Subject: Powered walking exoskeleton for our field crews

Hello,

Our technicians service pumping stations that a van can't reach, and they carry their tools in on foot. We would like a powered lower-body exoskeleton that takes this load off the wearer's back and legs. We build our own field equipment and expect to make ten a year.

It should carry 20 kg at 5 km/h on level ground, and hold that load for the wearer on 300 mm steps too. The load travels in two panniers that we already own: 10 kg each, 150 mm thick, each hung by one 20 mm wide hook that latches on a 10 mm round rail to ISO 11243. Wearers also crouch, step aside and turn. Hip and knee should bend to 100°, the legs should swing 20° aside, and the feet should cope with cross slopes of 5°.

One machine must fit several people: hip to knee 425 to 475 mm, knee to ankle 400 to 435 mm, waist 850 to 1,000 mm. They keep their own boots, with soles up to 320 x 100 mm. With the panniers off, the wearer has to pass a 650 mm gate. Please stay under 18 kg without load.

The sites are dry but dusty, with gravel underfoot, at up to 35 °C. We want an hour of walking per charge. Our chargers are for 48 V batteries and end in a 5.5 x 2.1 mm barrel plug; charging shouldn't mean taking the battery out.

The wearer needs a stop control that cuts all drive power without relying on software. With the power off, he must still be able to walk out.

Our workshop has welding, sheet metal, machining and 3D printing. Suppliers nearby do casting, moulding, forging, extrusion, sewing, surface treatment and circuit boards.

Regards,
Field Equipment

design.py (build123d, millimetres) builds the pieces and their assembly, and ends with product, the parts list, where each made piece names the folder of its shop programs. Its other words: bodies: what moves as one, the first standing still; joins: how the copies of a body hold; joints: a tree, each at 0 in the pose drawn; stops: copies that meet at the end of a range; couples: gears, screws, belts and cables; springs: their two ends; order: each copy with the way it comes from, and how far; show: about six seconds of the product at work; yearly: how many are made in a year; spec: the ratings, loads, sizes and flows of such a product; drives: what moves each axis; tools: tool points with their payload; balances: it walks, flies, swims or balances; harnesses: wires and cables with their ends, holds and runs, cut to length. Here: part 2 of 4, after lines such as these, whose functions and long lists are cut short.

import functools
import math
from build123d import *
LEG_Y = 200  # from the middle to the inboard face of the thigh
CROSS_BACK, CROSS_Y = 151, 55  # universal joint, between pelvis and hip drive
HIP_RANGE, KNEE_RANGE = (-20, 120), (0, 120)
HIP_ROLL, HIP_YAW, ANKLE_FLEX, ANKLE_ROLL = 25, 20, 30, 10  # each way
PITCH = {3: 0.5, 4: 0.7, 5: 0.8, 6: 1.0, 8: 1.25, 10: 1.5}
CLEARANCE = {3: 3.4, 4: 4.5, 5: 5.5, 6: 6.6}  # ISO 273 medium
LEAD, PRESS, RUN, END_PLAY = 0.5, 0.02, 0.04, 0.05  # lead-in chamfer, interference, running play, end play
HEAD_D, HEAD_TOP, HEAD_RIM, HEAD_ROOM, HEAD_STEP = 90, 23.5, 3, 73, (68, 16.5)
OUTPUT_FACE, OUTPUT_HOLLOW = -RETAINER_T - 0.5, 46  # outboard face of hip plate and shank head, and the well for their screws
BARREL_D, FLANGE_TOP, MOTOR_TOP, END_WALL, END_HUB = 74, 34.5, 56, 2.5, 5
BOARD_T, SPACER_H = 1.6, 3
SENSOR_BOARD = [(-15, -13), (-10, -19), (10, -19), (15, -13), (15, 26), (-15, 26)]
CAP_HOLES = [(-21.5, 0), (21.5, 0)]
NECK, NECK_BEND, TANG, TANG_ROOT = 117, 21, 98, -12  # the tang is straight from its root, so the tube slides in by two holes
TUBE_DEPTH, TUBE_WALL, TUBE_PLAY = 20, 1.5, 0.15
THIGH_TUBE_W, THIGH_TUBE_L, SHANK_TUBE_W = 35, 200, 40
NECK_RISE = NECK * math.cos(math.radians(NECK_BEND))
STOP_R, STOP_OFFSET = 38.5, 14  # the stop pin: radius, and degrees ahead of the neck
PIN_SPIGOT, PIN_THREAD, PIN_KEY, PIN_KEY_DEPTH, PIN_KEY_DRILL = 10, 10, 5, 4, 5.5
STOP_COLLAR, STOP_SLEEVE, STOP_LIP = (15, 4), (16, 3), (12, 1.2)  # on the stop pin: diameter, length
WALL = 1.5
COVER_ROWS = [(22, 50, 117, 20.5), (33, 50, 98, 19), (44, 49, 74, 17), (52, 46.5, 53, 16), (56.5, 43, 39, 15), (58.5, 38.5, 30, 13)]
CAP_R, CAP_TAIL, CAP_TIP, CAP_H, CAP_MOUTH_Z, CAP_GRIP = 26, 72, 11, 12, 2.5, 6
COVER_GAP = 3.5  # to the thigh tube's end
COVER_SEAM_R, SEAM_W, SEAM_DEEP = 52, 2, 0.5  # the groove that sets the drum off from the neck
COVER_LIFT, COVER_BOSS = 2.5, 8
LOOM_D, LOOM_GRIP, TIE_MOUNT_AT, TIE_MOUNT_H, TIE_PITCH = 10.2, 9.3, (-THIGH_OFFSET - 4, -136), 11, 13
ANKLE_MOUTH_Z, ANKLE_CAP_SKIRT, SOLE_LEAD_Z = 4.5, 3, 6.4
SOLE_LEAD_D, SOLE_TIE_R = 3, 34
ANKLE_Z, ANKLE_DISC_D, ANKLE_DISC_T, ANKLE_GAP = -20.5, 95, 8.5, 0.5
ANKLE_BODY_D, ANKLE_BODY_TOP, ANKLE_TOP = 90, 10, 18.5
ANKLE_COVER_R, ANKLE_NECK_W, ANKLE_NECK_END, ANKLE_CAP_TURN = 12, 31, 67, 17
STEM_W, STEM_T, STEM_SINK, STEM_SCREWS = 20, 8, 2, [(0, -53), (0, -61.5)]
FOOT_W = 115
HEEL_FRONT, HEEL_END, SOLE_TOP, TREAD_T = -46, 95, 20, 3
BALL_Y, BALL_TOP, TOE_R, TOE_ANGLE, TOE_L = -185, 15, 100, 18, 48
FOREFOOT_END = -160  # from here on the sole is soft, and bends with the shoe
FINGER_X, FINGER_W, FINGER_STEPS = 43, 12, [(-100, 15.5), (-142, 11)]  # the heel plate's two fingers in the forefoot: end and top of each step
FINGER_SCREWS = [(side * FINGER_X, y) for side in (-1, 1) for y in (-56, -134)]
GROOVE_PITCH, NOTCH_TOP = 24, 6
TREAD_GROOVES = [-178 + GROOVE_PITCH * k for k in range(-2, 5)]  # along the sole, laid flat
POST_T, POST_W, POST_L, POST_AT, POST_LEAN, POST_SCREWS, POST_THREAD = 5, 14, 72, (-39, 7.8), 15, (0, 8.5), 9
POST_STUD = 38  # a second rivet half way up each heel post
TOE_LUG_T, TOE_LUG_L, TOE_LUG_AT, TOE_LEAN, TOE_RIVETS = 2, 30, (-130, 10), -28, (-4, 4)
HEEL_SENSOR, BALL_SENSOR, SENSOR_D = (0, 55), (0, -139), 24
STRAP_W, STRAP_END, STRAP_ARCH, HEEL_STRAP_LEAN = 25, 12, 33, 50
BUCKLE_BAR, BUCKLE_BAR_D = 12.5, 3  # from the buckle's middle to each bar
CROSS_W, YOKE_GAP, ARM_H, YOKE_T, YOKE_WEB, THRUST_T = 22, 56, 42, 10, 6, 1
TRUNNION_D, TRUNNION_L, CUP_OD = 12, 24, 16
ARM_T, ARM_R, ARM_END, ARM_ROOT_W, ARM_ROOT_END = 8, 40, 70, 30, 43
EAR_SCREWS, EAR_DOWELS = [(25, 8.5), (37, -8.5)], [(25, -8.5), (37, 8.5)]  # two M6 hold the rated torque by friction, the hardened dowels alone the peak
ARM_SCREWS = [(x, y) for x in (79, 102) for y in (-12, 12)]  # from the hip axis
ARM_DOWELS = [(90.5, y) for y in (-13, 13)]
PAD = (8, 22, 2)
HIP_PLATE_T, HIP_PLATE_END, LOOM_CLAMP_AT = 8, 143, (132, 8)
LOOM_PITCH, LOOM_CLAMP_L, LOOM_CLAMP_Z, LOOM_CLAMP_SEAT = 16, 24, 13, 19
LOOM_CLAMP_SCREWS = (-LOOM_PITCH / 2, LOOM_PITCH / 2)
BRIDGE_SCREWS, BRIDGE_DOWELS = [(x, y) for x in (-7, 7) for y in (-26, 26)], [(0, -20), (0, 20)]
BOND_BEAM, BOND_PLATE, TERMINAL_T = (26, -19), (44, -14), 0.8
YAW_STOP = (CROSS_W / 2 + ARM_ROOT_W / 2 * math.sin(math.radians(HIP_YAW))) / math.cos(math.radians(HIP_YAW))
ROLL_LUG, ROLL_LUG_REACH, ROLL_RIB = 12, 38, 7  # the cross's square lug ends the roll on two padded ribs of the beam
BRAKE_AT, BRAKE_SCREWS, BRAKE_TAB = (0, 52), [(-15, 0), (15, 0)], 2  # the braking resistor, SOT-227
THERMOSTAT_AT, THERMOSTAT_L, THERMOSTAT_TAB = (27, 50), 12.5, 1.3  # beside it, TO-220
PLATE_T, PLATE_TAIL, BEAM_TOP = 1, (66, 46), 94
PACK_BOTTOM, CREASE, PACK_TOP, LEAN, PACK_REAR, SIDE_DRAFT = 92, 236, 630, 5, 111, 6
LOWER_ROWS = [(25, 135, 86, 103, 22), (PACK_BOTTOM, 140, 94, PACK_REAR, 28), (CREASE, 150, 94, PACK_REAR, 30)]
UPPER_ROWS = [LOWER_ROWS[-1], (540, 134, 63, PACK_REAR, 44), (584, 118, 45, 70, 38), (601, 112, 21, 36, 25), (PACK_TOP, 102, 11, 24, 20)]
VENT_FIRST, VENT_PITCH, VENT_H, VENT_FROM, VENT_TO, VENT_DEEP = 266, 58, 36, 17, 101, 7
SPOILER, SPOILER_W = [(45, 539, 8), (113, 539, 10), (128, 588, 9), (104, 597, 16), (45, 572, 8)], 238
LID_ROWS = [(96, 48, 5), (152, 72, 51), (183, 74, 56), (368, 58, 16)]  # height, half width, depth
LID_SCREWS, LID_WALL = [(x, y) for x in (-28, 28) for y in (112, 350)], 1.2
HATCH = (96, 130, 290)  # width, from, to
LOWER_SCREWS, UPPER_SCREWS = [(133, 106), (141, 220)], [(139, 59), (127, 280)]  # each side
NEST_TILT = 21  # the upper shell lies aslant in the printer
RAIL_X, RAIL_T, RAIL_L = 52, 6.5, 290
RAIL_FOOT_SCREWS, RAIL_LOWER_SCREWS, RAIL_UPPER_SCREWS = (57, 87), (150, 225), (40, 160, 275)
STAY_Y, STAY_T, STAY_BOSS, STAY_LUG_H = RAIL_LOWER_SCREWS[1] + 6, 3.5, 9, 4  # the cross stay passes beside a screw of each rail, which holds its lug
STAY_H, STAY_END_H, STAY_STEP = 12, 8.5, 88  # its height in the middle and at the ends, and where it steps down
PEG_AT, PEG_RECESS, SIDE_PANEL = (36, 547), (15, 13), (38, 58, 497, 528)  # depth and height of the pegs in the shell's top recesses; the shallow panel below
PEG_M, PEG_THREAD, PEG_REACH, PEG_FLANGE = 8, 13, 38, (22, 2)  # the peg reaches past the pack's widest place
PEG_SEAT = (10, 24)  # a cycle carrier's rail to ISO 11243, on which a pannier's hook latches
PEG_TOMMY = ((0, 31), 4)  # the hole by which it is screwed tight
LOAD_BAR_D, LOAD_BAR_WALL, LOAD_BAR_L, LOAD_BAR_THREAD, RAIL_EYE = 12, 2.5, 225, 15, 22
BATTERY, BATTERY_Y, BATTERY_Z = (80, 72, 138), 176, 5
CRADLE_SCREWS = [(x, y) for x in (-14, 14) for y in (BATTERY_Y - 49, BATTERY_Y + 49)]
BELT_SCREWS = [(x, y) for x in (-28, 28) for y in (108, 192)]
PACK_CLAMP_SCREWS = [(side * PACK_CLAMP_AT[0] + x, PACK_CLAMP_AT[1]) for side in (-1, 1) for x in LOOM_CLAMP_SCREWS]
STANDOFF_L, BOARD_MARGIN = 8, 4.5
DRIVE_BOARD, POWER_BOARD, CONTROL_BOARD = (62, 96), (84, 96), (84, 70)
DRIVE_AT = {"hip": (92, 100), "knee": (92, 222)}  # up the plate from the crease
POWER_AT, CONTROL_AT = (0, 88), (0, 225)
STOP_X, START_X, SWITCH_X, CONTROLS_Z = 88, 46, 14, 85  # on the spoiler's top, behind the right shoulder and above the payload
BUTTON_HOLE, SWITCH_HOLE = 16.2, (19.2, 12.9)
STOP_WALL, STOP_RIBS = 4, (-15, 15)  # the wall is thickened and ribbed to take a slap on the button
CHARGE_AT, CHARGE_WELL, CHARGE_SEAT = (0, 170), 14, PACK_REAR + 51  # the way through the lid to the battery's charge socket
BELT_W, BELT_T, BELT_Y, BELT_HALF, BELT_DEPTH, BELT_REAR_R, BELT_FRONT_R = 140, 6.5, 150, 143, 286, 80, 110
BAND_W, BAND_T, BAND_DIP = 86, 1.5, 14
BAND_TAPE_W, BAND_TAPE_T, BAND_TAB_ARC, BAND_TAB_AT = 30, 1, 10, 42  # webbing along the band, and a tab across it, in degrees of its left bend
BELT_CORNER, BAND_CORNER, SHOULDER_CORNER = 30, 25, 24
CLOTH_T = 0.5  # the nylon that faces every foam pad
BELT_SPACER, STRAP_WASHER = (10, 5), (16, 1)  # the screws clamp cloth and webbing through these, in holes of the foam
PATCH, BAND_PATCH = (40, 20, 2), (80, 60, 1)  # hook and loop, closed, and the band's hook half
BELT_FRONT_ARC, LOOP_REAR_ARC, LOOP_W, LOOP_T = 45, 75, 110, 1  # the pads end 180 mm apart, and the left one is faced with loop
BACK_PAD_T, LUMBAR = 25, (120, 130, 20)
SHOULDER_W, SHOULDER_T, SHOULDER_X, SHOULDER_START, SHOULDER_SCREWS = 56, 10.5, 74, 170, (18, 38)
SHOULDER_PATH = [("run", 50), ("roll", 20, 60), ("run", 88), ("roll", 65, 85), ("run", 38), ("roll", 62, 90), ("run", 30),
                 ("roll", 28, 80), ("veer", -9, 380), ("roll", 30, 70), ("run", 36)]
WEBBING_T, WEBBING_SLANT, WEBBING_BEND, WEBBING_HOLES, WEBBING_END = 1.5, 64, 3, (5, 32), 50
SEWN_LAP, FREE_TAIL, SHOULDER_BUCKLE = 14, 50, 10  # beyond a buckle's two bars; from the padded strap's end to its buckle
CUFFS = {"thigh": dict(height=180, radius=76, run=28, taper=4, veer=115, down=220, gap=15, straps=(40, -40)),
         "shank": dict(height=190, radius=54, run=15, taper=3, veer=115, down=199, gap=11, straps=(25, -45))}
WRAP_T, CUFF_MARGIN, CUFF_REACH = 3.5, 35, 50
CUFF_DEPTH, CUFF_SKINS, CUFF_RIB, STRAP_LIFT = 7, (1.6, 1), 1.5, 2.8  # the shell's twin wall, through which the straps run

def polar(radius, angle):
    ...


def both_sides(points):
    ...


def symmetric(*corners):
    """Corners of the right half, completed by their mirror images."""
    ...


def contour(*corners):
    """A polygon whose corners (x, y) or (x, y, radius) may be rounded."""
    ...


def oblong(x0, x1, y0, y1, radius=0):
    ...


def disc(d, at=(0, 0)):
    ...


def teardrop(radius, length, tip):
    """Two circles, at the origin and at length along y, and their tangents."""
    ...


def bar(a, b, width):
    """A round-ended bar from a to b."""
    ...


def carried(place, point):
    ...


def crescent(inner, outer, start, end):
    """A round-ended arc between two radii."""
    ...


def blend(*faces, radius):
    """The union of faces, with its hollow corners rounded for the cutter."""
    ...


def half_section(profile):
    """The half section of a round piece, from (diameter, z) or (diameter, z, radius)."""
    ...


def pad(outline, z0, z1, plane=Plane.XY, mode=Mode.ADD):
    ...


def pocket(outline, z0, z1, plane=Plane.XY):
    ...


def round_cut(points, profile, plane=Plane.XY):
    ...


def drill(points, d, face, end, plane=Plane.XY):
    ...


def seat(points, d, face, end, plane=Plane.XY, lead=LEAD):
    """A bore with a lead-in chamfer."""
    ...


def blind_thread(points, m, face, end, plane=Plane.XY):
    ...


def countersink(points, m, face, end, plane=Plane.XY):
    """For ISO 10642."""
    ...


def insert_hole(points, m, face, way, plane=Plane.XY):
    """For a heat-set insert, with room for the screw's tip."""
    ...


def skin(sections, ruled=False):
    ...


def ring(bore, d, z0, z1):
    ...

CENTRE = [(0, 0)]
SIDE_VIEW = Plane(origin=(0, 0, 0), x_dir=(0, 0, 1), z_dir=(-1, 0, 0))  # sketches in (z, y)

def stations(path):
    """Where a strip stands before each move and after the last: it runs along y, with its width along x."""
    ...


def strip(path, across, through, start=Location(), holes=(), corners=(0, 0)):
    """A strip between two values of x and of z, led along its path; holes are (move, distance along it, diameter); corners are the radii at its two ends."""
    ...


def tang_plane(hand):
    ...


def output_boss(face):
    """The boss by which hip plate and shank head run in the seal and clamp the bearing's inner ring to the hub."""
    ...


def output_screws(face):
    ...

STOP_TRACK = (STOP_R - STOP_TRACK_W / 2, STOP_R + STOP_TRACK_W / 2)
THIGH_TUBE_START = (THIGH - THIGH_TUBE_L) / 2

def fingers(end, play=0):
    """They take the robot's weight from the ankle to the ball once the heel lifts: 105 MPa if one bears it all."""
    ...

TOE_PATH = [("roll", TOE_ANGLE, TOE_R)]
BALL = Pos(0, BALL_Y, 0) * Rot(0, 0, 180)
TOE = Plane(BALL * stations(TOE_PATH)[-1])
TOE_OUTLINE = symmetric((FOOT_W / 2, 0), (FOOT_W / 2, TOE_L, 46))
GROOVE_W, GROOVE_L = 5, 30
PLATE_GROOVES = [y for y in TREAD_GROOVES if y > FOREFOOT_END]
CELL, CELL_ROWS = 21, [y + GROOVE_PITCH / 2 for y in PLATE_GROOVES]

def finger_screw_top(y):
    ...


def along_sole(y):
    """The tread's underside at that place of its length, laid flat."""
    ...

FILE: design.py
def make_forefoot():
    half = FOOT_W / 2
    with BuildPart() as plate:
        pad(contour((FOREFOOT_END, TREAD_T), (HEEL_FRONT, TREAD_T), (HEEL_FRONT, SOLE_TOP), (FOREFOOT_END, BALL_TOP)), -half, half, Plane.YZ)
        for y in CELL_ROWS:  # ribbed underneath
            inner, outer = SENSOR_D / 2 if abs(y - BALL_SENSOR[1]) < CELL else 2, FINGER_X - FINGER_W / 2 - 2.3
            pocket([oblong(*sorted((s * inner, s * outer)), y - CELL / 2, y + CELL / 2, 2) for s in (-1, 1)], TREAD_T, finger_screw_top(y) - 2)
        pocket([oblong(x - 2.5, x + 2.5, y - GROOVE_W / 2, y + GROOVE_W / 2) for x, y in both_sides([(half, y) for y in PLATE_GROOVES])], TREAD_T, NOTCH_TOP)
        for end, top in FINGER_STEPS:
            pocket(fingers(end, 0.3), TREAD_T, top)
        for x, y in FINGER_SCREWS:
            countersink([(x, y)], 4, finger_screw_top(y), TREAD_T)
            drill([(x, y)], 2.24 * 4, finger_screw_top(y), SOLE_TOP)
        for side in (-1, 1):
            insert_hole([TOE_LUG_AT], 3, side * half, -side, Plane.YZ)
    return plate.part


def toe_layer(bottom, top):
    add(strip(TOE_PATH, (-FOOT_W / 2, FOOT_W / 2), (bottom, top), BALL))
    pad(contour(*TOE_OUTLINE), bottom, top, TOE)


def make_toe_pad():
    """EVA midsole foam of 55 Asker C, cemented to the tread as in a shoe: 50 degrees in a crouch, over 60 mm, strain either by 12% at most."""
    with BuildPart() as toe:
        pad(oblong(-FOOT_W / 2, FOOT_W / 2, BALL_Y, FOREFOOT_END), TREAD_T, BALL_TOP)
        toe_layer(TREAD_T, BALL_TOP)
    return toe.part


def make_tread():
    half = FOOT_W / 2
    with BuildPart() as tread:
        pad(contour(*symmetric((half, BALL_Y), (half, HEEL_END, 50))), 0, TREAD_T)
        toe_layer(0, TREAD_T)
        for y in TREAD_GROOVES:
            pocket([oblong(x - GROOVE_L, x + GROOVE_L, -GROOVE_W / 2, GROOVE_W / 2, 2) for x in (-half, half)], -1, TREAD_T + 1, along_sole(y))
    return tread.part


def make_heel_post():
    """It bears 310 N sideways at the strap's rivet before it yields."""
    with BuildPart() as post:
        pad(contour(*symmetric((POST_W / 2, -5, 4), (POST_W / 2, POST_L + POST_W / 2, POST_W / 2))), 0, POST_T)
        drill([(0, y) for y in POST_SCREWS], CLEARANCE[4], 0, POST_T)
        drill([(0, POST_STUD), (0, POST_L)], 4.1, 0, POST_T)
    return post.part


def make_toe_lug():
    with BuildPart() as lug:
        pad(teardrop(6, TOE_LUG_L, 10), 0, TOE_LUG_T)
        drill(CENTRE, CLEARANCE[3], 0, TOE_LUG_T)
        drill([(0, TOE_LUG_L + y) for y in TOE_RIVETS], 4.1, 0, TOE_LUG_T)
    return lug.part


def eye(thick):
    """The moves that take webbing outward round a buckle's bar and lay it back on itself; and how far from the bar it lands."""
    bend, dip = BUCKLE_BAR_D / 2 + 0.1 + thick, math.radians(45)
    ease = (bend * (1 + math.cos(dip)) - 2 * thick - 0.1) / (1 - math.cos(dip))
    return [("roll", -90, bend), ("roll", -135, bend), ("roll", 45, ease)], (bend + ease) * math.sin(dip)


def binding(leg, rivets=(0,), inset=0):
    """Half of a strap over the shoe, from its rivet at the origin round a bar of the buckle. One half's end is sewn down; the other is pulled tight under the cam."""
    (fold, landing), top = eye(WEBBING_T), FOOT_W / 2 - inset - WEBBING_T - STRAP_ARCH - BUCKLE_BAR
    path = [("run", STRAP_END + leg), ("roll", 90, STRAP_ARCH), ("run", top), *fold, ("run", top - landing), ("roll", -50, STRAP_ARCH + 2 * WEBBING_T + 0.1)]
    return dict(path=path, across=(-STRAP_W / 2, STRAP_W / 2), through=(-WEBBING_T, 0), start=Pos(0, -STRAP_END, inset + WEBBING_T), holes=[(0, STRAP_END + y, 4.1) for y in rivets])


TOE_STRAP, HEEL_STRAP, INSTEP_STRAP = binding(26, TOE_RIVETS), binding(56), binding(50, (), WEBBING_T)


def make_toe_strap():
    return strip(**TOE_STRAP)


def make_heel_strap():
    return strip(**HEEL_STRAP)


def make_instep_strap():
    """It closes the heel strap to a ring round the ankle, so that a rising foot lifts the heel plate by its posts."""
    return strip(**INSTEP_STRAP)


# ================================================================ Pelvis
BRIDGE_TOP = YOKE_T + YOKE_GAP
CUPS = both_sides([(CROSS_Y, 0)])


def roll_stops(side):
    """The faces of the beam that carry the pads of one hip, with y pointing into the metal."""
    return [Pos(side * CROSS_Y, 0) * Rot(0, 0, 90 + 90 * side + way * HIP_ROLL) * Pos(ROLL_LUG_REACH - PAD[1] / 2, way * (ROLL_LUG / 2 + PAD[2])) * Rot(0, 0, 90 - 90 * way)
            for way in (-1, 1)]


def make_pelvic_beam():
    """Front cheek of both roll yokes, with the bridge that carries the rear one, and the braking resistor's heat sink; in the pack's frame."""
    outline = contour(*symmetric((24, -50, 16), (CROSS_Y + 18, -10, 16), (CROSS_Y + 18, 14, 12), (62, 34, 12), (62, BEAM_TOP, 5), (42, BEAM_TOP, 5), (35, 66, 9)))
    rib = [(*carried(roll_stops(1)[1], (x, y)), radius) for x, y, radius in ((29, ROLL_RIB, 6), (-PAD[1] / 2 - 1, ROLL_RIB, 3), (-PAD[1] / 2 - 1, 0, 1), (23, 0, 5.5))]
    with BuildPart() as beam:
        pad(outline, 0, YOKE_T)
        pad(contour(*symmetric(*rib, *((x, -y, radius) for x, y, radius in rib[::-1]))), YOKE_T, YOKE_T + PAD[0] + 2)
        pad(contour(*symmetric((12, -31, 5), (12, -22, 4), (2, -15, 8.5), (2, 15, 8.5), (12, 22, 4), (12, 31, 5))), YOKE_T, BRIDGE_TOP)
        for s in (-1, 1):
            pocket([contour((s * 16, -45, 5.5), (s * 24, -45, 5.5), (s * 54, -20, 5.5), (s * 42, -8, 12), (s * 42, 14, 8), (s * 57, 14, 5.5), (s * 57, 41, 5.5), (s * 16, 41, 5.5)),
                    bar((s * 51, 68), (s * 51, 74), 12)], 0, YOKE_T - 1.5)
        pocket(oblong(-10, 10, -44, 38, 5.5), 0, 6)
        pocket(oblong(-33, 33, 45, 80, 5.5), 0, YOKE_T - 5)
        drill(BRAKE_SCREWS, 4, 0, YOKE_T, Plane(origin=BRAKE_AT))
        drill([THERMOSTAT_AT], 3, 0, YOKE_T)
        seat(CUPS, CUP_OD - PRESS, 0, YOKE_T)
        drill(both_sides([(RAIL_X, y) for y in RAIL_FOOT_SCREWS]), CLEARANCE[4], 0, YOKE_T)
        blind_thread(BRIDGE_SCREWS, 5, BRIDGE_TOP, BRIDGE_TOP - 12)
        seat(BRIDGE_DOWELS, 4 - PRESS, BRIDGE_TOP, BRIDGE_TOP - 10, lead=0.3)
    return beam.part


def make_yoke_plate():
    with BuildPart() as plate:
        pad(contour(*symmetric((14, -33, 12), (CROSS_Y + 14, -10, 13), (CROSS_Y + 14, 10, 13), (14, 33, 12))), 0, YOKE_T)
        seat(CUPS, CUP_OD - PRESS, YOKE_T, 0)
        pocket(oblong(-41, 41, -11, 11, 8), 0, YOKE_T)
        pocket(oblong(-38, 38, -40, 40), YOKE_WEB, YOKE_T)
        drill(BRIDGE_SCREWS, CLEARANCE[5], 0, YOKE_T)
        drill(BRIDGE_DOWELS, 4 + PRESS, 0, YOKE_T)
        drill(both_sides([BOND_BEAM]), 3, 0, YOKE_T)
    return plate.part


def make_hip_cross():
    long, tall, half = YOKE_GAP / 2 - THRUST_T - END_PLAY, ARM_H / 2 - THRUST_T - END_PLAY, CROSS_W / 2
    with BuildPart() as cross:
        pad(blend(oblong(-long, long, -half, half), oblong(-half, half, -tall, tall), radius=5.5), -half, half, Plane.YZ)
        pad(oblong(-long, ROLL_LUG - long, -ROLL_LUG / 2, ROLL_LUG / 2), -ROLL_LUG_REACH, -half, Plane.YZ)
        for side in (-1, 1):
            seat(CENTRE, TRUNNION_D - PRESS, side * tall, 0)
            seat(CENTRE, TRUNNION_D - PRESS, side * long, 0, Plane.XZ)
    return cross.part


def make_yoke_ear():
    half = ARM_ROOT_W / 2 - 1
    with BuildPart() as ear:
        pad(contour((-half, -half, half), (ARM_ROOT_END, -half, 5), (ARM_ROOT_END, half, 5), (-half, half, half)), -YOKE_T / 2, YOKE_T / 2)
        for side in (-1, 1):
            seat(CENTRE, CUP_OD - PRESS, side * YOKE_T / 2, 0)
        drill(EAR_SCREWS, CLEARANCE[6], -YOKE_T / 2, YOKE_T / 2)
        drill(EAR_DOWELS, 6 + PRESS, -YOKE_T / 2, YOKE_T / 2)
    return ear.part


HIP_PLATE_BACK = OUTPUT_FACE - HIP_PLATE_T
ARM_OUT = LEG_Y + HIP_PLATE_BACK - CROSS_Y


def make_pelvic_arm():
    root, wide, half, tip = YAW_STOP + PAD[2], ARM_ROOT_W / 2, ARM_T / 2, ARM_END - CROSS_BACK
    outline = contour((root, -wide), (ARM_ROOT_END, -wide, 5), (ARM_ROOT_END + 14, -half, 12), (ARM_OUT - ARM_T, -half, ARM_R - half), (ARM_OUT - ARM_T, tip, 3),
                      (ARM_OUT, tip), (ARM_OUT, half, ARM_R + half), (ARM_ROOT_END + 14, half, 12), (ARM_ROOT_END, wide, 5), (root, wide))
    with BuildPart() as arm:
        pad(outline, -ARM_H / 2, ARM_H / 2)
        drill([(31, 0), (45, 0)], 10, -ARM_H / 2, ARM_H / 2)
        for side in (-1, 1):
            blind_thread(EAR_SCREWS, 6, side * ARM_H / 2, side * (ARM_H / 2 - 12))
            seat(EAR_DOWELS, 6 - PRESS, side * ARM_H / 2, side * (ARM_H / 2 - 11), lead=0.3)
        drill([(x - CROSS_BACK, y) for x, y in ARM_SCREWS], CLEARANCE[5], ARM_OUT, ARM_OUT - ARM_T - 1, Plane.YZ)
        drill([(x - CROSS_BACK, y) for x, y in ARM_DOWELS], 6 + PRESS, ARM_OUT, ARM_OUT - ARM_T - 1, Plane.YZ)
    return arm.part


HIP_NECK = 270 - NECK_BEND
HIP_STOP_ANGLE = HIP_NECK - STOP_OFFSET
HIP_NOTCH = [HIP_STOP_ANGLE - HIP_RANGE[1] - 1, HIP_STOP_ANGLE - HIP_RANGE[0] + 1]
GUARD_TURN, GUARD_SPAN = sum(HIP_NOTCH) / 2 - 90, (HIP_NOTCH[1] - HIP_NOTCH[0]) / 2 + 24  # degrees from the guard's middle to each screw
GUARD_SCREWS, GUARD_FLOOR = both_sides([polar(36, 90 - GUARD_SPAN)]), HIP_PLATE_BACK - 0.6


def make_hip_plate():
    """The silver side arm: x to the rear from the hip axis, z as in the drive."""
    half = ARM_H / 2
    side_arm = contour((0, -36), (ARM_END, -half, 60), (112, -half, 8), (HIP_PLATE_END, -6, 6), (HIP_PLATE_END, half, 6), (ARM_END, half, 60), (0, 36))
    with BuildPart() as plate:
        pad(blend(disc(HEAD_D - 4), side_arm, radius=20), HIP_PLATE_BACK, OUTPUT_FACE)
        pocket(crescent(*STOP_TRACK, *HIP_NOTCH), HIP_PLATE_BACK, OUTPUT_FACE)  # the stop's notch
        output_boss(OUTPUT_FACE)
        output_screws(HIP_PLATE_BACK)
        pocket(oblong(ARM_SCREWS[-1][0] + 9, HIP_PLATE_END + 1, -half - 1, half + 1), HIP_PLATE_BACK, OUTPUT_FACE - 4.5)  # the tail bears only the loom clamp
        seat(ARM_DOWELS, 6 - PRESS, HIP_PLATE_BACK, OUTPUT_FACE, lead=0.3)
        drill(ARM_SCREWS, 5, HIP_PLATE_BACK, OUTPUT_FACE)
        drill([BOND_PLATE, *(carried(Rot(0, 0, GUARD_TURN), p) for p in GUARD_SCREWS)], 3, HIP_PLATE_BACK, OUTPUT_FACE)
        drill([(LOOM_CLAMP_AT[0], LOOM_CLAMP_AT[1] + y) for y in LOOM_CLAMP_SCREWS], 3, HIP_PLATE_BACK, OUTPUT_FACE)
    return plate.part


def make_hip_guard():
    """Closes the stop's notch inboard, and at the rim up to the cover's skirt"""
    rim, floor, half = 2 * COVER_ROWS[0][1], GUARD_FLOOR, GUARD_SPAN + 7
    section = half_section([(52, HIP_PLATE_BACK), (52, floor - WALL), (rim, floor - WALL, 2), (rim, OUTPUT_FACE), (rim - 2 * WALL, OUTPUT_FACE),
                            (rim - 2 * WALL, floor), (56, floor), (56, HIP_PLATE_BACK)])
    with BuildPart() as guard:
        revolve(Rot(0, 0, 90 - half) * section, Axis.Z, 2 * half)
        pad([disc(COVER_BOSS, p) for p in GUARD_SCREWS], floor, HIP_PLATE_BACK)
        drill(GUARD_SCREWS, CLEARANCE[3], floor - WALL, HIP_PLATE_BACK)
    return guard.part


def make_stop_pad(size):
    with BuildPart() as stop:
        Box(*size, align=(Align.CENTER, Align.CENTER, Align.MIN))
    return stop.part


def make_stop_sleeve():
    return ring(PIN_SPIGOT, STOP_SLEEVE[0], 0, STOP_SLEEVE[1])


def make_loom_clamp(cap):
    """Base or cap of the split clamp that squeezes a leg's three looms side by side; they run along y."""
    half, top, screws = LOOM_PITCH + 7, LOOM_CLAMP_Z + 9, [(x, 0) for x in LOOM_CLAMP_SCREWS]
    with BuildPart() as clamp:
        pad(contour(*symmetric((half, 0, 4), (half, top, 8))), -LOOM_CLAMP_L / 2, LOOM_CLAMP_L / 2, Plane.XZ)
        fillet(clamp.faces().filter_by(Axis.Y).edges(), 1.5)
        drill([(k * LOOM_PITCH, LOOM_CLAMP_Z) for k in (-1, 0, 1)], LOOM_GRIP, -LOOM_CLAMP_L / 2, LOOM_CLAMP_L / 2, Plane.XZ)
        drill(screws, CLEARANCE[3], 0, top)
        drill(screws, 6.2, LOOM_CLAMP_SEAT, top)
        drill(screws, 7, 0, 2)  # over the back plate's clinch nuts
        split(bisect_by=Plane.XY.offset(LOOM_CLAMP_Z), keep=Keep.TOP if cap else Keep.BOTTOM)
    return clamp.part


# ================================================================ Covers and caps
COVER_TOP = MOTOR_TOP + COVER_LIFT


@functools.cache
def cover_body(wall, foot):
    """The blue teardrop, or with wall the room inside it."""
    top, base = COVER_ROWS[-1][0], COVER_ROWS[0][0]
    sections = [Pos(0, 0, z - wall * (z - base) / (top - base)) * teardrop(r - wall, y - wall * (z > base), tip - wall) for z, r, y, tip in COVER_ROWS]
    with BuildPart() as body:
        add(skin(sections))
        extrude(sections[0], base - foot, dir=(0, 0, -1))
    return body.part


def board_window():
    """Lets a cover lift off over the sensor board."""
    return Face(contour(*SENSOR_BOARD).outer_wire().offset_2d(0.5))


def loom_saddle(foot, height, plane=Plane.XY):
    """Rises into the cap's mouth, so that the cap's screws squeeze the loom between the two"""
    pad(oblong(0.3 - LOOM_GRIP / 2, LOOM_GRIP / 2 - 0.3, CAP_TAIL - CAP_GRIP, CAP_TAIL), foot, height - LOOM_GRIP / 4, plane)
    drill([(0, height)], LOOM_GRIP, -CAP_TAIL, CAP_GRIP - CAP_TAIL, Plane(plane.location * Plane.XZ.location))


def make_drive_cover(hand):
    """Its skirt reaches down over the bearing retainer. The hands are the thigh head's."""
    foot = OUTPUT_FACE + 1
    seam = ring(2 * COVER_SEAM_R, 2 * (COVER_SEAM_R + SEAM_W), foot - 0.5, COVER_TOP + 1) - cover_body(SEAM_DEEP, foot - 1)
    with BuildPart() as cover:
        add(cover_body(0, foot))
        add(seam, mode=Mode.SUBTRACT)
        add(cover_body(WALL, foot - 1), mode=Mode.SUBTRACT)
        pocket(oblong(-40, 40, THIGH_TUBE_START - NECK_RISE - COVER_GAP, 60), foot, MOTOR_TOP, tang_plane(hand))
        pocket(contour((foot - 1, 32), (0, 104), (0, 160), (foot - 1, 160)), -60, 60, SIDE_VIEW)
        pocket(oblong(-THIGH_TUBE_W / 2 - 0.3, THIGH_TUBE_W / 2 + 0.3, TANG_ROOT, 60), foot, TUBE_DEPTH + 0.3, tang_plane(hand))  # the tube slides in
        pocket([board_window(), teardrop(19, 56, 10)], FLANGE_TOP, COVER_TOP + 1)  # under the cap
        loom_saddle(COVER_ROWS[3][0] - 1.2, MOTOR_TOP + CAP_MOUTH_Z)
        pad([disc(COVER_BOSS, p) for p in CAP_HOLES], MOTOR_TOP, COVER_TOP)
        drill(CAP_HOLES, CLEARANCE[3], MOTOR_TOP, COVER_TOP)
    return cover.part


def make_ankle_cover():
    top, half, cap = ANKLE_TOP + COVER_LIFT, ANKLE_NECK_W / 2, Plane(Rot(0, 0, -ANKLE_CAP_TURN))
    tongue, tongue_top = teardrop(CAP_R, CAP_TAIL, CAP_TIP) & oblong(-CAP_R, CAP_R, 38, CAP_TAIL), ANKLE_TOP - ANKLE_CAP_SKIRT - 0.25

    def body(wall, mode):
        revolve(half_section([(0, 1 - wall), (ANKLE_DISC_D - 2 * wall, 1 - wall), (ANKLE_DISC_D - 2 * wall, top - wall, ANKLE_COVER_R - wall), (0, top - wall)]),
                Axis.Z, mode=mode)
        pad(contour(*symmetric((half - wall, 1 - wall), (half - wall, 15 - wall, 5 - wall))), 30, ANKLE_NECK_END + wall, Plane.XZ, mode)

    with BuildPart() as cover:
        body(0, Mode.ADD)
        pad(blend(disc(ANKLE_DISC_D - 0.4), oblong(-half + 0.2, half - 0.2, -60, 0), radius=8), 1, ANKLE_BODY_TOP + 2)
        pad(tongue.face(), tongue_top - 4.5, tongue_top, cap)  # closes the cap's tail from below
        loom_saddle(tongue_top, ANKLE_TOP + ANKLE_MOUTH_Z, cap)
        body(WALL, Mode.SUBTRACT)
        pocket(blend(disc(ANKLE_BODY_D + 0.6), oblong(-half + WALL + 0.1, half - WALL - 0.1, -60, 0), radius=6), 0, ANKLE_BODY_TOP + 0.4)
        pocket(board_window(), ANKLE_TOP, top, cap)
        pad([disc(COVER_BOSS, p) for p in CAP_HOLES], ANKLE_TOP, top, cap)
        drill(CAP_HOLES, CLEARANCE[3], ANKLE_TOP, top, cap)
        drill(STEM_SCREWS, 7.5, ANKLE_BODY_TOP, top)
        pad(oblong(-4.7, 4.7, -SOLE_TIE_R - 3, -SOLE_TIE_R + 3, 1.5), top - 1, ANKLE_TOP + SOLE_LEAD_Z - SOLE_LEAD_D / 2, cap)
        pocket([bar((x, -SOLE_TIE_R - 1), (x, -SOLE_TIE_R + 1), 1.8) for x in (-2.6, 2.6)], ANKLE_TOP, top, cap)  # a tie holds the sole's lead
    return cover.part


def cap_body(wall, foot):
    """The white teardrop, with z = 0 on the metal that it is screwed to."""
    with BuildPart() as body:
        pad(teardrop(CAP_R - wall, CAP_TAIL, CAP_TIP - wall), foot, CAP_H - wall)
        fillet(body.edges().group_by(Axis.Z)[-1], 3.5 - wall)
        pocket(oblong(-20, 20, CAP_TAIL - wall, 100), foot, CAP_H)
    return body.part


CAP_SCREW_SEAT = 8


def cap_bosses():
    pad([disc(7.5, p) for p in CAP_HOLES], COVER_LIFT, CAP_H - 1.5)
    drill(CAP_HOLES, CLEARANCE[3], COVER_LIFT, CAP_H)
    drill(CAP_HOLES, 6, CAP_SCREW_SEAT, CAP_H)


def make_drive_cap():
    with BuildPart() as cap:
        add(cap_body(0, -16))
        add(cap_body(WALL, -17), mode=Mode.SUBTRACT)
        pad(oblong(-10.5, 10.5, CAP_TAIL - CAP_GRIP, CAP_TAIL - 1), -16, CAP_H - 1.4)  # grips the loom
        add(Pos(0, 0, 0.25 - MOTOR_TOP) * cover_body(0, 0), mode=Mode.SUBTRACT)
        cap_bosses()
        pocket(bar((0, CAP_MOUTH_Z), (0, -20), LOOM_GRIP), -CAP_TAIL + CAP_GRIP + 1, -CAP_TAIL - 1, Plane.XZ)
    return cap.part


def make_ankle_cap():
    top = COVER_LIFT + 0.25
    with BuildPart() as cap:
        add(cap_body(0, -ANKLE_CAP_SKIRT))
        add(cap_body(WALL, -ANKLE_CAP_SKIRT - 1), mode=Mode.SUBTRACT)
        pad(oblong(-10.5, 10.5, CAP_TAIL - CAP_GRIP, CAP_TAIL - 1), -ANKLE_CAP_SKIRT, CAP_H - 1.4)  # grips the loom
        revolve(half_section([(0, -20), (ANKLE_DISC_D + 0.5, -20), (ANKLE_DISC_D + 0.5, top, ANKLE_COVER_R), (0, top)]), Axis.Z, mode=Mode.SUBTRACT)
        cap_bosses()
        pocket(bar((0, ANKLE_MOUTH_Z), (0, -20), LOOM_GRIP), -CAP_TAIL + CAP_GRIP + 1, -CAP_TAIL - 1, Plane.XZ)
        pocket(bar((0, SOLE_LEAD_Z), (0, -20), 5), CAP_R - 4, CAP_R + 1, Plane.XZ)  # the sole's lead
    return cap.part


# ================================================================ Backpack
UPPER = Plane(Pos(0, CREASE, 0) * Rot(-LEAN, 0, 0))  # the leaning part of the back plate


def plate_z(y):
    return -max(y - CREASE, 0) * math.tan(math.radians(LEAN))

def board_holes(size, at=(0, 0)):
    return [(at[0] + i * (size[0] / 2 - BOARD_MARGIN), at[1] + j * (size[1] / 2 - BOARD_MARGIN)) for i in (-1, 1) for j in (-1, 1)]


PACK_BOARDS = [(POWER_BOARD, POWER_AT), (CONTROL_BOARD, CONTROL_AT), *((DRIVE_BOARD, at) for at in both_sides(DRIVE_AT.values()))]
PLATE_BEND = 2 * PLATE_T * math.tan(math.radians(LEAN / 2))  # from the crease to where the bend ends


def handed(path, hand):
    return [(kind, amount * hand if kind == "veer" else amount, *rest) for kind, amount, *rest in path]


def shoulder_root(hand):
    return UPPER.location * Pos(-hand * SHOULDER_X, SHOULDER_START, -PLATE_T - WEBBING_T) * Rot(0, 180, 0)


def shoulder_buckle(hand):
    return shoulder_root(hand) * stations(handed(SHOULDER_PATH, hand))[-1] * Pos(0, -SHOULDER_BUCKLE)


def webbing_start(hand):
    return shoulder_buckle(hand) * Pos(0, BUCKLE_BAR)


def webbing_path(run):
    """From the shoulder strap's buckle, under the arm, to the back plate."""
    return [("run", 2), ("roll", WEBBING_SLANT - SHOULDER_PATH[-2][1], 60), ("run", run), ("roll", -WEBBING_SLANT, WEBBING_BEND), ("run", WEBBING_END)]


WEBBING_PATH = webbing_path((-PLATE_T - (webbing_start(1) * stations(webbing_path(0))[-1]).position.Z) / math.sin(math.radians(WEBBING_SLANT)))
WEBBING_ANCHOR = webbing_start(1) * stations(WEBBING_PATH)[-2]
WEBBING_SCREWS = both_sides([carried(WEBBING_ANCHOR, (0, y)) for y in WEBBING_HOLES])
STAY_SCREWS, STAY_END_SCREWS = both_sides([(RAIL_X, RAIL_LOWER_SCREWS[1])]), sorted(WEBBING_SCREWS[::2])


def make_back_plate():
    slant, crease_w = 1 / math.cos(math.radians(LEAN)), LOWER_ROWS[-1][1]
    lower = symmetric((*PLATE_TAIL, 6), (PLATE_TAIL[0], PACK_BOTTOM, 8), (LOWER_ROWS[1][1], PACK_BOTTOM, 2), (crease_w, CREASE - PLATE_BEND))
    upper = symmetric((crease_w, PLATE_BEND), *((w, (y - CREASE) * slant, 2) for y, w, *_ in UPPER_ROWS[1:]))
    with BuildPart() as plate:
        pad(contour(*lower), -PLATE_T, 0)
        add(strip([("roll", -LEAN, 2 * PLATE_T)], (-crease_w, crease_w), (-PLATE_T, 0), Pos(0, CREASE - PLATE_BEND)))
        pad(contour(*upper), -PLATE_T, 0, UPPER)
        drill(both_sides([(RAIL_X, y) for y in RAIL_FOOT_SCREWS + RAIL_LOWER_SCREWS] + LOWER_SCREWS) + CRADLE_SCREWS, CLEARANCE[4], 0, -PLATE_T)
        drill(both_sides([(RAIL_X, y) for y in RAIL_UPPER_SCREWS] + UPPER_SCREWS), CLEARANCE[4], 0, -PLATE_T, UPPER)
        drill(PACK_CLAMP_SCREWS, 4.2, 0, -PLATE_T)  # clinch nuts M3
        drill(BELT_SCREWS + WEBBING_SCREWS, 5.4, 0, -PLATE_T)  # clinch nuts M4
        drill(both_sides([(SHOULDER_X, SHOULDER_START + y) for y in SHOULDER_SCREWS]), 5.4, 0, -PLATE_T, UPPER)
        drill([p for size, at in PACK_BOARDS for p in board_holes(size, at)], 4.2, 0, -PLATE_T, UPPER)  # clinch standoffs M3
        windows = [(-30, 30, 14, 150), (-30, 30, 165, 270), (-36, 36, 282, 350), (62, 126, 64, 136), (-126, -62, 64, 136), (60, 96, 14, 48), (-96, -60, 14, 48)]
        pocket([oblong(*w, 8) for w in windows], -PLATE_T, 0, UPPER)  # behind the back pad
        pocket([oblong(*w, 8) for w in ((-20, 20, 135, 184), (62, 105, 178, 216), (-105, -62, 178, 216))], -PLATE_T, 0)  # behind the belt
    return plate.part


def make_cross_stay():
    """Lies on the back plate between belt and back pad. Its feet clamp the shoulder webbing, whose pull it carries to the spine rails"""
    face, reach = -PLATE_T, (STRAP_W - STAY_BOSS) / 2
    nodes = sorted(both_sides([(RAIL_X, STAY_Y)]) + STAY_END_SCREWS)
    web = [bar(a, b, STAY_T) for a, b in zip(nodes, nodes[1:])]
    lugs = [contour((x - STAY_BOSS / 2, STAY_Y), *((x + side * STAY_BOSS / 2, y - STAY_BOSS / 2, 4) for side in (-1, 1)), (x + STAY_BOSS / 2, STAY_Y)) for x, y in STAY_SCREWS]
    toes = both_sides([carried(WEBBING_ANCHOR, (x, WEBBING_HOLES[0])) for x in (-reach, reach)])
    with BuildPart() as stay:
        pad(blend(*web, *(disc(STAY_BOSS, p) for p in STAY_END_SCREWS), radius=3.5), face, face - STAY_H)
        pad(blend(*web, *lugs, bar(*toes[:2], STAY_BOSS), bar(*toes[2:], STAY_BOSS), radius=3.5), face, face - STAY_LUG_H)
        for side, (x, y) in zip((-1, 1), STAY_END_SCREWS):
            pocket(oblong(side * STAY_STEP, x + side * STRAP_W, y - STAY_BOSS, y + STAY_BOSS), face - STAY_END_H, face - STAY_H)
            pocket(Pos(x, y) * oblong(-STRAP_W / 2 - 1, STRAP_W / 2 + 1, -STAY_BOSS, STAY_BOSS), face, face - WEBBING_T)
        drill(STAY_SCREWS + STAY_END_SCREWS, CLEARANCE[4], face, face - STAY_H)
    return stay.part


def make_spine_rail():
    """Carries the load bar, and stiffens the back plate against the hips' torque; in the pack's frame"""
    def leaning(along, back):
        point = UPPER.from_local_coords((0, along, back))
        return point.Z, point.Y

    foot = PLATE_TAIL[1] + 2
    profile = contour((YOKE_T, foot), (26, foot, 4), (34, BEAM_TOP + 8, 20), (20, CREASE, 60), (*leaning(RAIL_L - 22, 12), 10), (PEG_AT[0] + 2, PEG_AT[1] - 4),
                      (PEG_AT[0] - 2, PEG_AT[1] + 4), (*leaning(RAIL_L, 0), 4), (0, CREASE, 3), (0, BEAM_TOP + 6), (YOKE_T, BEAM_TOP + 6, 5.5))
    with BuildPart() as rail:
        pad(blend(profile, disc(RAIL_EYE, PEG_AT), radius=5.5), -RAIL_T / 2, RAIL_T / 2, SIDE_VIEW)
        drill([PEG_AT], LOAD_BAR_D + 0.1, -RAIL_T / 2, RAIL_T / 2, SIDE_VIEW)
        drill([(0, PEG_AT[1])], 4, PEG_AT[0], PEG_AT[0] + RAIL_EYE)
        slots = [bar((17, 118), (16, 136), 15), bar((13.5, 165), (11.5, 206), 12), bar(leaning(53, 9), leaning(147, 7.7), 7), bar(leaning(173, 7.4), leaning(228, 6.6), 7)]
        pocket(slots, -RAIL_T / 2, RAIL_T / 2, SIDE_VIEW)
        blind_thread([(0, y) for y in RAIL_FOOT_SCREWS], 4, YOKE_T, YOKE_T + 10)
        blind_thread([(0, y) for y in RAIL_LOWER_SCREWS], 4, 0, 8)
        blind_thread([(0, y) for y in RAIL_UPPER_SCREWS], 4, 0, 8, UPPER)
    return rail.part


def make_load_bar():
    """Joins the two pegs to the spine rails: 75 MPa with the payload"""
    with BuildPart() as rod:
        Cylinder(LOAD_BAR_D / 2, LOAD_BAR_L)
        Hole(LOAD_BAR_D / 2 - LOAD_BAR_WALL)
        for side in (-1, 1):
            drill(CENTRE, PEG_M, side * LOAD_BAR_L / 2, side * (LOAD_BAR_L / 2 - LOAD_BAR_THREAD))
    return rod.part


def peg_profile():
    (flange, thick), (d, length), root = PEG_FLANGE, PEG_SEAT, PEG_M - 1.4 * PITCH[PEG_M]
    inner, outer = PEG_REACH + thick, PEG_REACH + thick + length
    return [(0, -PEG_THREAD), (root, -PEG_THREAD), (PEG_M, (PEG_M - root) / 2 - PEG_THREAD), (PEG_M, -2), (root, -2), (root, 0), (LOAD_BAR_D, 0), (LOAD_BAR_D, PEG_REACH),
            (flange, PEG_REACH), (flange, inner), (d, inner), (d, outer), (flange, outer), (flange, outer + thick - LEAD), (flange - 1, outer + thick), (0, outer + thick)]


def make_load_peg():
    with BuildPart() as peg:
        revolve(half_section(peg_profile()), Axis.Z)
        drill([PEG_TOMMY[0]], PEG_TOMMY[1], -LOAD_BAR_D, LOAD_BAR_D, Plane.XZ)
    return peg.part


def pack_body(rows, inset=0.0):
    """The faceted shell through its rows; with inset, the room inside it, open toward the back plate."""
    sections = []
    for k, (y, half, side, rear, bevel) in enumerate(rows):
        steep = max(math.hypot(1, (a[3] - b[3]) / (a[0] - b[0])) for a, b in zip(rows[max(k - 1, 0):k + 1], rows[max(k, 1):k + 2]))
        front, past = plate_z(y), 2 * bool(inset)
        slope = SIDE_DRAFT / (side - front)
        corners = symmetric((half - inset + slope * past, front - past), (half - inset - SIDE_DRAFT + slope * inset * steep * 0.7, side - inset * steep * 0.7, 12),
                            (half - inset * 0.5 - SIDE_DRAFT - bevel, rear - inset * steep, 12))
        sections.append(Plane.XZ.offset(-y) * contour(*corners))
    return skin(sections, ruled=True)


def shell_bosses(screws, plane):
    for x, y in both_sides(screws):
        pad(bar((x, y), (x + math.copysign(1.4, x), y), 11), 0, 11, plane)
    insert_hole(both_sides(screws), 4, 0, 1, plane)


def hatch(screws):
    pocket(oblong(-HATCH[0] / 2, HATCH[0] / 2, *HATCH[1:], 6), PACK_REAR - 5, PACK_REAR + 1)
    pad([disc(9, p) for p in screws], PACK_REAR - 8, PACK_REAR - 1)
    insert_hole(screws, 3, PACK_REAR, -1)


def vent(k, grow=0.0):
    y = VENT_FIRST + k * VENT_PITCH
    low, high = y - VENT_H / 2 - grow, y + VENT_H / 2 + grow
    return contour(*((plate_z(h) + z, h, 4 + grow) for z, h in ((VENT_FROM - grow, low), (VENT_TO + grow, low), (VENT_TO + grow, high), (VENT_FROM - grow, high))))


def vent_window(k):
    """A tall mouth with a thin tail: along the top in the lower two, along the bottom in the upper two."""
    y, way = VENT_FIRST + k * VENT_PITCH, 1 if k < 2 else -1
    return contour(*((plate_z(y) + VENT_FROM + z, y + way * h, 1.5) for z, h in ((15, -11), (38, -11), (52, 3), (76, 3), (76, 11), (15, 11))))


def spoiler(wall):
    with BuildPart() as wing:
        pad(Face(contour(*SPOILER).outer_wire().offset_2d(-wall)) if wall else contour(*SPOILER), -SPOILER_W / 2 + wall, SPOILER_W / 2 - wall, SIDE_VIEW)
        fillet(wing.faces().filter_by(Axis.X).edges(), 7 - wall)
    return wing.part


def spoiler_top(x):
    """With z pointing out."""
    (z0, y0, _), (z1, y1, _) = SPOILER[-1], SPOILER[-2]
    return Plane(origin=(x, y0 + (CONTROLS_Z - z0) * (y1 - y0) / (z1 - z0), CONTROLS_Z), x_dir=(1, 0, 0), z_dir=(0, z1 - z0, y0 - y1))


def rear_panel(wall):
    return skin([Pos(0, 0, z - wall) * oblong(-half + wall, half - wall, y0 + wall, y1 - wall, 10) for z, half, y0, y1 in
                 ((PACK_REAR - 1, 64, 404, 534), (PACK_REAR + 16, 50, 416, 520))], ruled=True)


def make_upper_shell():
    def recesses(grow, deep):
        wide, high = (half + grow for half in PEG_RECESS)
        with BuildPart() as sunk:
            pad([vent(k, grow) for k in range(4)] + [Pos(*PEG_AT) * oblong(-wide, wide, -high, high, 8 + grow)], -160, 160, SIDE_VIEW)
            add(pack_body(UPPER_ROWS, deep), mode=Mode.SUBTRACT)
        return sunk.part

    with BuildPart() as room:
        add(pack_body(UPPER_ROWS, WALL))
        pocket(oblong(-160, 160, PACK_TOP - WALL, PACK_TOP + 1), -60, 60)
        add(spoiler(WALL))
        add(rear_panel(WALL))
        add(recesses(WALL, VENT_DEEP + WALL), mode=Mode.SUBTRACT)
        pocket(oblong(*STOP_RIBS, -15, 15), -STOP_WALL, 0, spoiler_top(STOP_X))
        pocket([oblong(x - WALL / 2, x + WALL / 2, -45, 45) for x in STOP_RIBS], -14, 30, spoiler_top(STOP_X))
    with BuildPart() as panels:
        pad(oblong(*SIDE_PANEL, 7), -160, 160, SIDE_VIEW)
        add(pack_body(UPPER_ROWS, SEAM_DEEP), mode=Mode.SUBTRACT)
    with BuildPart() as shell:
        add(pack_body(UPPER_ROWS))
        add(spoiler(0))
        add(rear_panel(0))
        add(recesses(0, VENT_DEEP), mode=Mode.SUBTRACT)
        add(room.part, mode=Mode.SUBTRACT)
        add(panels.part, mode=Mode.SUBTRACT)
        pocket([vent_window(k) for k in range(4)], -160, 160, SIDE_VIEW)
        for side in (-1, 1):
            pad(disc(LOAD_BAR_D + 5, PEG_AT), side * (LOAD_BAR_L / 2 + 3), side * (LOAD_BAR_L / 2 + 12), SIDE_VIEW)
        drill([PEG_AT], LOAD_BAR_D + 1.5, -160, 160, SIDE_VIEW)
        drill([(STOP_X, 0), (START_X, 0)], BUTTON_HOLE, 1, -STOP_WALL, spoiler_top(0))
        pocket(oblong(-SWITCH_HOLE[0] / 2, SWITCH_HOLE[0] / 2, -SWITCH_HOLE[1] / 2, SWITCH_HOLE[1] / 2), -STOP_WALL, 1, spoiler_top(SWITCH_X))
        shell_bosses(UPPER_SCREWS, UPPER)
        hatch([p for p in LID_SCREWS if p[1] > CREASE])
    with BuildPart() as nested:
        add(shell.part, rotation=(-NEST_TILT, 0, 0))
    return nested.part


def make_lower_shell():
    with BuildPart() as shell:
        add(pack_body(LOWER_ROWS))
        add(pack_body(LOWER_ROWS, WALL), mode=Mode.SUBTRACT)
        pocket(contour((-5, 20), (97, 20), (84, 42, 10), (78, PACK_BOTTOM, 9), (-5, PACK_BOTTOM)), -160, 160, SIDE_VIEW)  # leaves the tail
        hatch([p for p in LID_SCREWS if p[1] < CREASE])
        shell_bosses(LOWER_SCREWS, Plane.XY)
    return shell.part


LID_SCREW_SEAT = PACK_REAR + 3.5


def make_battery_lid():
    def hump(wall):
        return skin([Plane.XZ.offset(-y) * contour(*symmetric((half - wall, PACK_REAR - wall), (half - wall - depth * 0.35, PACK_REAR + depth - wall * 1.3, 2 + depth / 6)))
                     for y, half, depth in LID_ROWS], ruled=True)

    with BuildPart() as room:
        add(hump(LID_WALL))
        pad(oblong(-80, 80, LID_ROWS[0][0] + LID_WALL, LID_ROWS[-1][0] - LID_WALL), 100, 200, mode=Mode.INTERSECT)
        drill(LID_SCREWS, 10, 100, 200)
        round_cut([CHARGE_AT], [(CHARGE_WELL + 2.4, BATTERY_Z + BATTERY[2] + 0.5), (CHARGE_WELL + 2.4, CHARGE_SEAT - 4), (CHARGE_WELL + 7, CHARGE_SEAT - 1), (CHARGE_WELL + 7, 200)])
        pocket([oblong(x - 1, x + 1, BATTERY_Y - 25, BATTERY_Y + 25) for x in (-22, 22)], BATTERY_Z + BATTERY[2] + 0.3, 200)  # ribs keep the battery in
    with BuildPart() as lid:
        add(hump(0))
        add(room.part, mode=Mode.SUBTRACT)
        drill(LID_SCREWS, CLEARANCE[3], PACK_REAR, 200)
        drill(LID_SCREWS, 6.5, LID_SCREW_SEAT, 200)
        drill([CHARGE_AT], CHARGE_WELL, PACK_REAR, 200)
        drill([CHARGE_AT], CHARGE_WELL + 4, CHARGE_SEAT, 200)
    return lid.part


def make_battery_cradle():
    """In the pack's frame. The horn's barb snaps over the battery, and its tip stops the socket of one that is upside down"""
    x, y, mouth, end = BATTERY[0] / 2 + 0.3, BATTERY[1] / 2 + 0.3, 95, BATTERY_Z + BATTERY[2] + 0.2

    def sleeve(grow):
        return oblong(-x - grow, x + grow, BATTERY_Y - y - grow, BATTERY_Y + y + grow, 5 + grow)

    def funnel(*rows):
        return skin([Pos(0, 0, z) * sleeve(grow) for z, grow in rows], ruled=True)

    with BuildPart() as cradle:
        add(funnel((0, 2), (mouth - 6, 2), (mouth, 3.5)))
        pad([bar(p, (p[0], BATTERY_Y), 12) for p in CRADLE_SCREWS], 0, 10)
        add(funnel((BATTERY_Z, 0), (mouth - 6, 0), (mouth, 2)), mode=Mode.SUBTRACT)
        horn = contour((mouth - 10, 0), (end, 0), (end, 1.1), (end + 0.5, 1.1), (end + 2.5, -0.5), (end + 2.5, -2.5), (mouth - 10, -2.5))
        pad(Pos(0, BATTERY_Y - y) * horn, -9, 9, SIDE_VIEW)
        pocket(oblong(-x + 5, x - 5, BATTERY_Y - y + 5, BATTERY_Y + y - 5, 3), 0, BATTERY_Z - 1.5)  # a floor stays between the belt's screws and the battery
        pocket(oblong(-20, 20, BATTERY_Y - y + 5, BATTERY_Y + y - 5, 3), 0, BATTERY_Z)
        pocket(oblong(18, 82, BATTERY_Y - 22, BATTERY_Y + 22, 8), -50, 50, SIDE_VIEW)
        pocket(oblong(-26, 26, 18, 82, 8), -BATTERY_Y - 50, -BATTERY_Y + 50, Plane.XZ)
        insert_hole(CRADLE_SCREWS, 4, 0, 1)
    return cradle.part


def make_board(size, pegs=()):
    with BuildPart() as board:
        Box(*size, BOARD_T, align=(Align.CENTER, Align.CENTER, Align.MIN))
        drill(board_holes(size), 3.2, 0, BOARD_T)
        if pegs:
            drill(pegs, 3, 0, BOARD_T)
    return board.part


# ================================================================ Harness and cuffs
BELT_SIDE = BELT_DEPTH - BELT_REAR_R - BELT_FRONT_R
HALF_BELT = [("run", BELT_CORNER + 1), ("roll", BELT_FRONT_ARC, BELT_FRONT_R), ("run", BELT_SIDE), ("roll", 90, BELT_REAR_R), ("run", BELT_HALF - BELT_REAR_R)]
BELT = dict(path=HALF_BELT + HALF_BELT[::-1], across=(-BELT_W / 2, BELT_W / 2), through=(0, BELT_T), start=stations(HALF_BELT)[-1].inverse(),
            corners=(BELT_CORNER, BELT_CORNER))
BELT_LOOP = dict(path=[*HALF_BELT[:3], ("roll", LOOP_REAR_ARC, BELT_REAR_R)], across=(-LOOP_W / 2, LOOP_W / 2), through=(-LOOP_T, 0), start=BELT["start"],
                 corners=(BELT_CORNER, 0))
BELT_HOLES = [(y - BELT_Y, x) for x, y in BELT_SCREWS]
RELIEF_D = 8  # over the back plate's screw heads
BELT_RELIEFS = [(y - BELT_Y, x) for x, y in CRADLE_SCREWS + both_sides([(RAIL_X, y) for y in RAIL_FOOT_SCREWS[1:] + RAIL_LOWER_SCREWS]) if y < BELT_Y + BELT_W / 2]
BAND_LAP, BAND_R = 72, 95
BAND = dict(path=[("run", BAND_LAP + 35), ("roll", 90, BAND_R), ("run", 2 * (BELT_HALF - BAND_R) + BAND_PATCH[2] + LOOP_T), ("roll", 90, BAND_R), ("run", BAND_LAP + 35)],
            across=(-BAND_W / 2, BAND_W / 2), through=(-BAND_T, 0), corners=(BAND_CORNER, BAND_CORNER))
BAND_TAPE = dict(path=BAND["path"], across=(-BAND_TAPE_W / 2, BAND_TAPE_W / 2), through=(-BAND_T - BAND_TAPE_T, -BAND_T))
HALF_TAB = [("roll", BAND_TAB_ARC / 2, BAND_R + BAND_T + BAND_TAPE_T), ("run", 1)]
BAND_TAB = dict(path=HALF_TAB + HALF_TAB[::-1], across=BAND_TAPE["across"], through=(-BAND_T, 0), start=stations(HALF_TAB)[-1].inverse())


def cloth(padded):
    return {**padded, "through": (0, CLOTH_T)}


def padding(padded):
    return {**padded, "through": (CLOTH_T, padded["through"][1])}


BELT_HOLE, SHOULDER_HOLE = ({cloth: CLEARANCE[4], padding: clamp[0] + 1} for clamp in (BELT_SPACER, STRAP_WASHER))


def make_waist_belt(layer):
    """x up, z toward the wearer, from the middle of the back."""
    with BuildPart() as belt:
        add(strip(**layer(BELT)))
        drill(BELT_HOLES, BELT_HOLE[layer], 0, BELT_T)
        drill(BELT_RELIEFS, RELIEF_D, 0, BELT_T)
    return belt.part


def make_belt_band():
    """Closes the belt in front. It is sewn at its right end, and its left one hooks anywhere on the loop panel."""
    return strip(**BAND)


def make_band_tape():
    return strip(**BAND_TAPE)


def make_band_tab():
    return strip(**BAND_TAB)


def make_loop_panel():
    return strip(**BELT_LOOP)


def make_belt_plate():
    with BuildPart() as plate:
        pad(oblong(-54, 54, -40, 40, 8), 0, PLATE_T)
        pocket(oblong(-32, 32, -22, 22, 8), 0, PLATE_T)
        drill(BELT_HOLES, CLEARANCE[4], 0, PLATE_T)
    return plate.part


def make_lumbar_pad():
    with BuildPart() as cushion:
        pad(oblong(-LUMBAR[1] / 2, LUMBAR[1] / 2, -LUMBAR[0] / 2, LUMBAR[0] / 2, 20), 0, LUMBAR[2])
        pocket(bar((-18, 0), (18, 0), 26), 0, LUMBAR[2])  # relieves the spine
    return cushion.part


def make_back_pad():
    with BuildPart() as cushion:
        pad(contour(*symmetric((92, 4, 15), (128, 60, 25), (128, SHOULDER_START - 8, 25), (42, SHOULDER_START - 8, 12), (42, 368, 25))), -BACK_PAD_T, 0)
        pocket([bar((x, 30), (x, SHOULDER_START - 35), 24) for x in (-46, 46)], -BACK_PAD_T, 0)  # air channels
    return cushion.part


WEBBING_FOLD = eye(WEBBING_T)[0]
WEBBING_SECTION = dict(across=(-STRAP_W / 2, STRAP_W / 2), through=(-WEBBING_T, 0))
SEWN_END, FREE_END = [*WEBBING_FOLD, ("run", SEWN_LAP)], [*WEBBING_FOLD, ("run", FREE_TAIL)]


def shoulder_strap(hand, layer):
    return layer(dict(path=handed(SHOULDER_PATH, hand), across=(-SHOULDER_W / 2, SHOULDER_W / 2), through=(0, SHOULDER_T),
                      holes=[(0, y, SHOULDER_HOLE[layer]) for y in SHOULDER_SCREWS], corners=(0, SHOULDER_CORNER)))


def shoulder_tape(hand):
    """Webbing that is sewn along the padded strap, and takes its pull from the back plate to the buckle."""
    path = [*handed(SHOULDER_PATH[:-1], hand), ("run", SHOULDER_PATH[-1][1] - SHOULDER_BUCKLE - BUCKLE_BAR), *SEWN_END]
    return dict(path=path, **WEBBING_SECTION, holes=[(0, y, CLEARANCE[4]) for y in SHOULDER_SCREWS])


WEBBING = dict(path=FREE_END[::-1] + WEBBING_PATH, **WEBBING_SECTION, start=stations(FREE_END[::-1])[-1].inverse(), holes=[(-2, y, CLEARANCE[4]) for y in WEBBING_HOLES])
CHEST_HALF = SHOULDER_X + STRAP_W / 2
CHEST_STRAP = dict(path=[("run", CHEST_HALF - BUCKLE_BAR), *WEBBING_FOLD, ("run", 36)], **WEBBING_SECTION, start=Pos(0, -CHEST_HALF))


def make_shoulder_strap(hand, layer):
    return strip(**shoulder_strap(hand, layer))


def make_shoulder_tape(hand):
    return strip(**shoulder_tape(hand))


def make_shoulder_webbing():
    return strip(**WEBBING)


def make_chest_strap():
    """One of two halves that meet in a buckle."""
    return strip(**CHEST_STRAP)


def cuff_half(link):
    """A tapered oval, from the middle of its outer side to the middle of its inner side."""
    cuff = CUFFS[link]
    lean = math.sin(math.radians(cuff["taper"]))
    roll, veer = math.degrees(math.acos(lean ** 2)), math.degrees(math.atan(lean))
    quarter = [("veer", veer, cuff["veer"]), ("run", cuff["run"]), ("roll", roll, cuff["radius"])]
    return quarter + [("veer", 2 * veer, cuff["veer"])] + quarter[::-1]


def cuff_side(link):
    """The middle of the cuff's outer side, with x up the link and z toward the limb."""
    return Rot(CUFFS[link]["taper"], 0, 0) * Plane(origin=(0, 0, 0), x_dir=(0, 1, 0), z_dir=(0, 0, -1)).location


def cuff_strip(link, half, across, through):
    """A strip that lies evenly about the outer side; y up the link, z outboard."""
    return dict(path=half[::-1] + half, across=across, through=through, start=cuff_side(link) * stations(half[::-1])[-1].inverse())


def cuff_wrap(link, through=(0, WRAP_T)):
    height, half = CUFFS[link]["height"], cuff_half(link)
    return cuff_strip(link, [*half[:-2], ("run", CUFFS[link]["run"] - 2), half[-1]], (-height / 2, height / 2), through)


def cuff_strap(link, k):
    """Right round the limb and through the shell, from the buckle's one bar to its other."""
    cuff, (veer, run, roll, *_) = CUFFS[link], cuff_half(link)
    half = [veer, run, roll, veer, ("run", STRAP_LIFT), veer, roll, veer, ("run", cuff["run"] * math.cos(math.radians(veer[1])) - BUCKLE_BAR)]
    loop = cuff_strip(link, half, (cuff["straps"][k] - STRAP_W / 2, cuff["straps"][k] + STRAP_W / 2), (-WEBBING_T, 0))
    return {**loop, "path": SEWN_END[::-1] + loop["path"] + FREE_END, "start": Pos(0, 0, STRAP_LIFT) * loop["start"] * stations(SEWN_END[::-1])[-1].inverse()}


def make_cuff_wrap(link, layer):
    return strip(**layer(cuff_wrap(link)))


def make_cuff_strap(link, k):
    return strip(**cuff_strap(link, k))


def cuff_patch(link):
    """Where the hook and loop lies sunk in the shell, between the straps."""
    return cuff_side(link) * Pos(sum(CUFFS[link]["straps"]) / 2 - 6, 0, -PATCH[2]) * Rot(0, 0, 90)
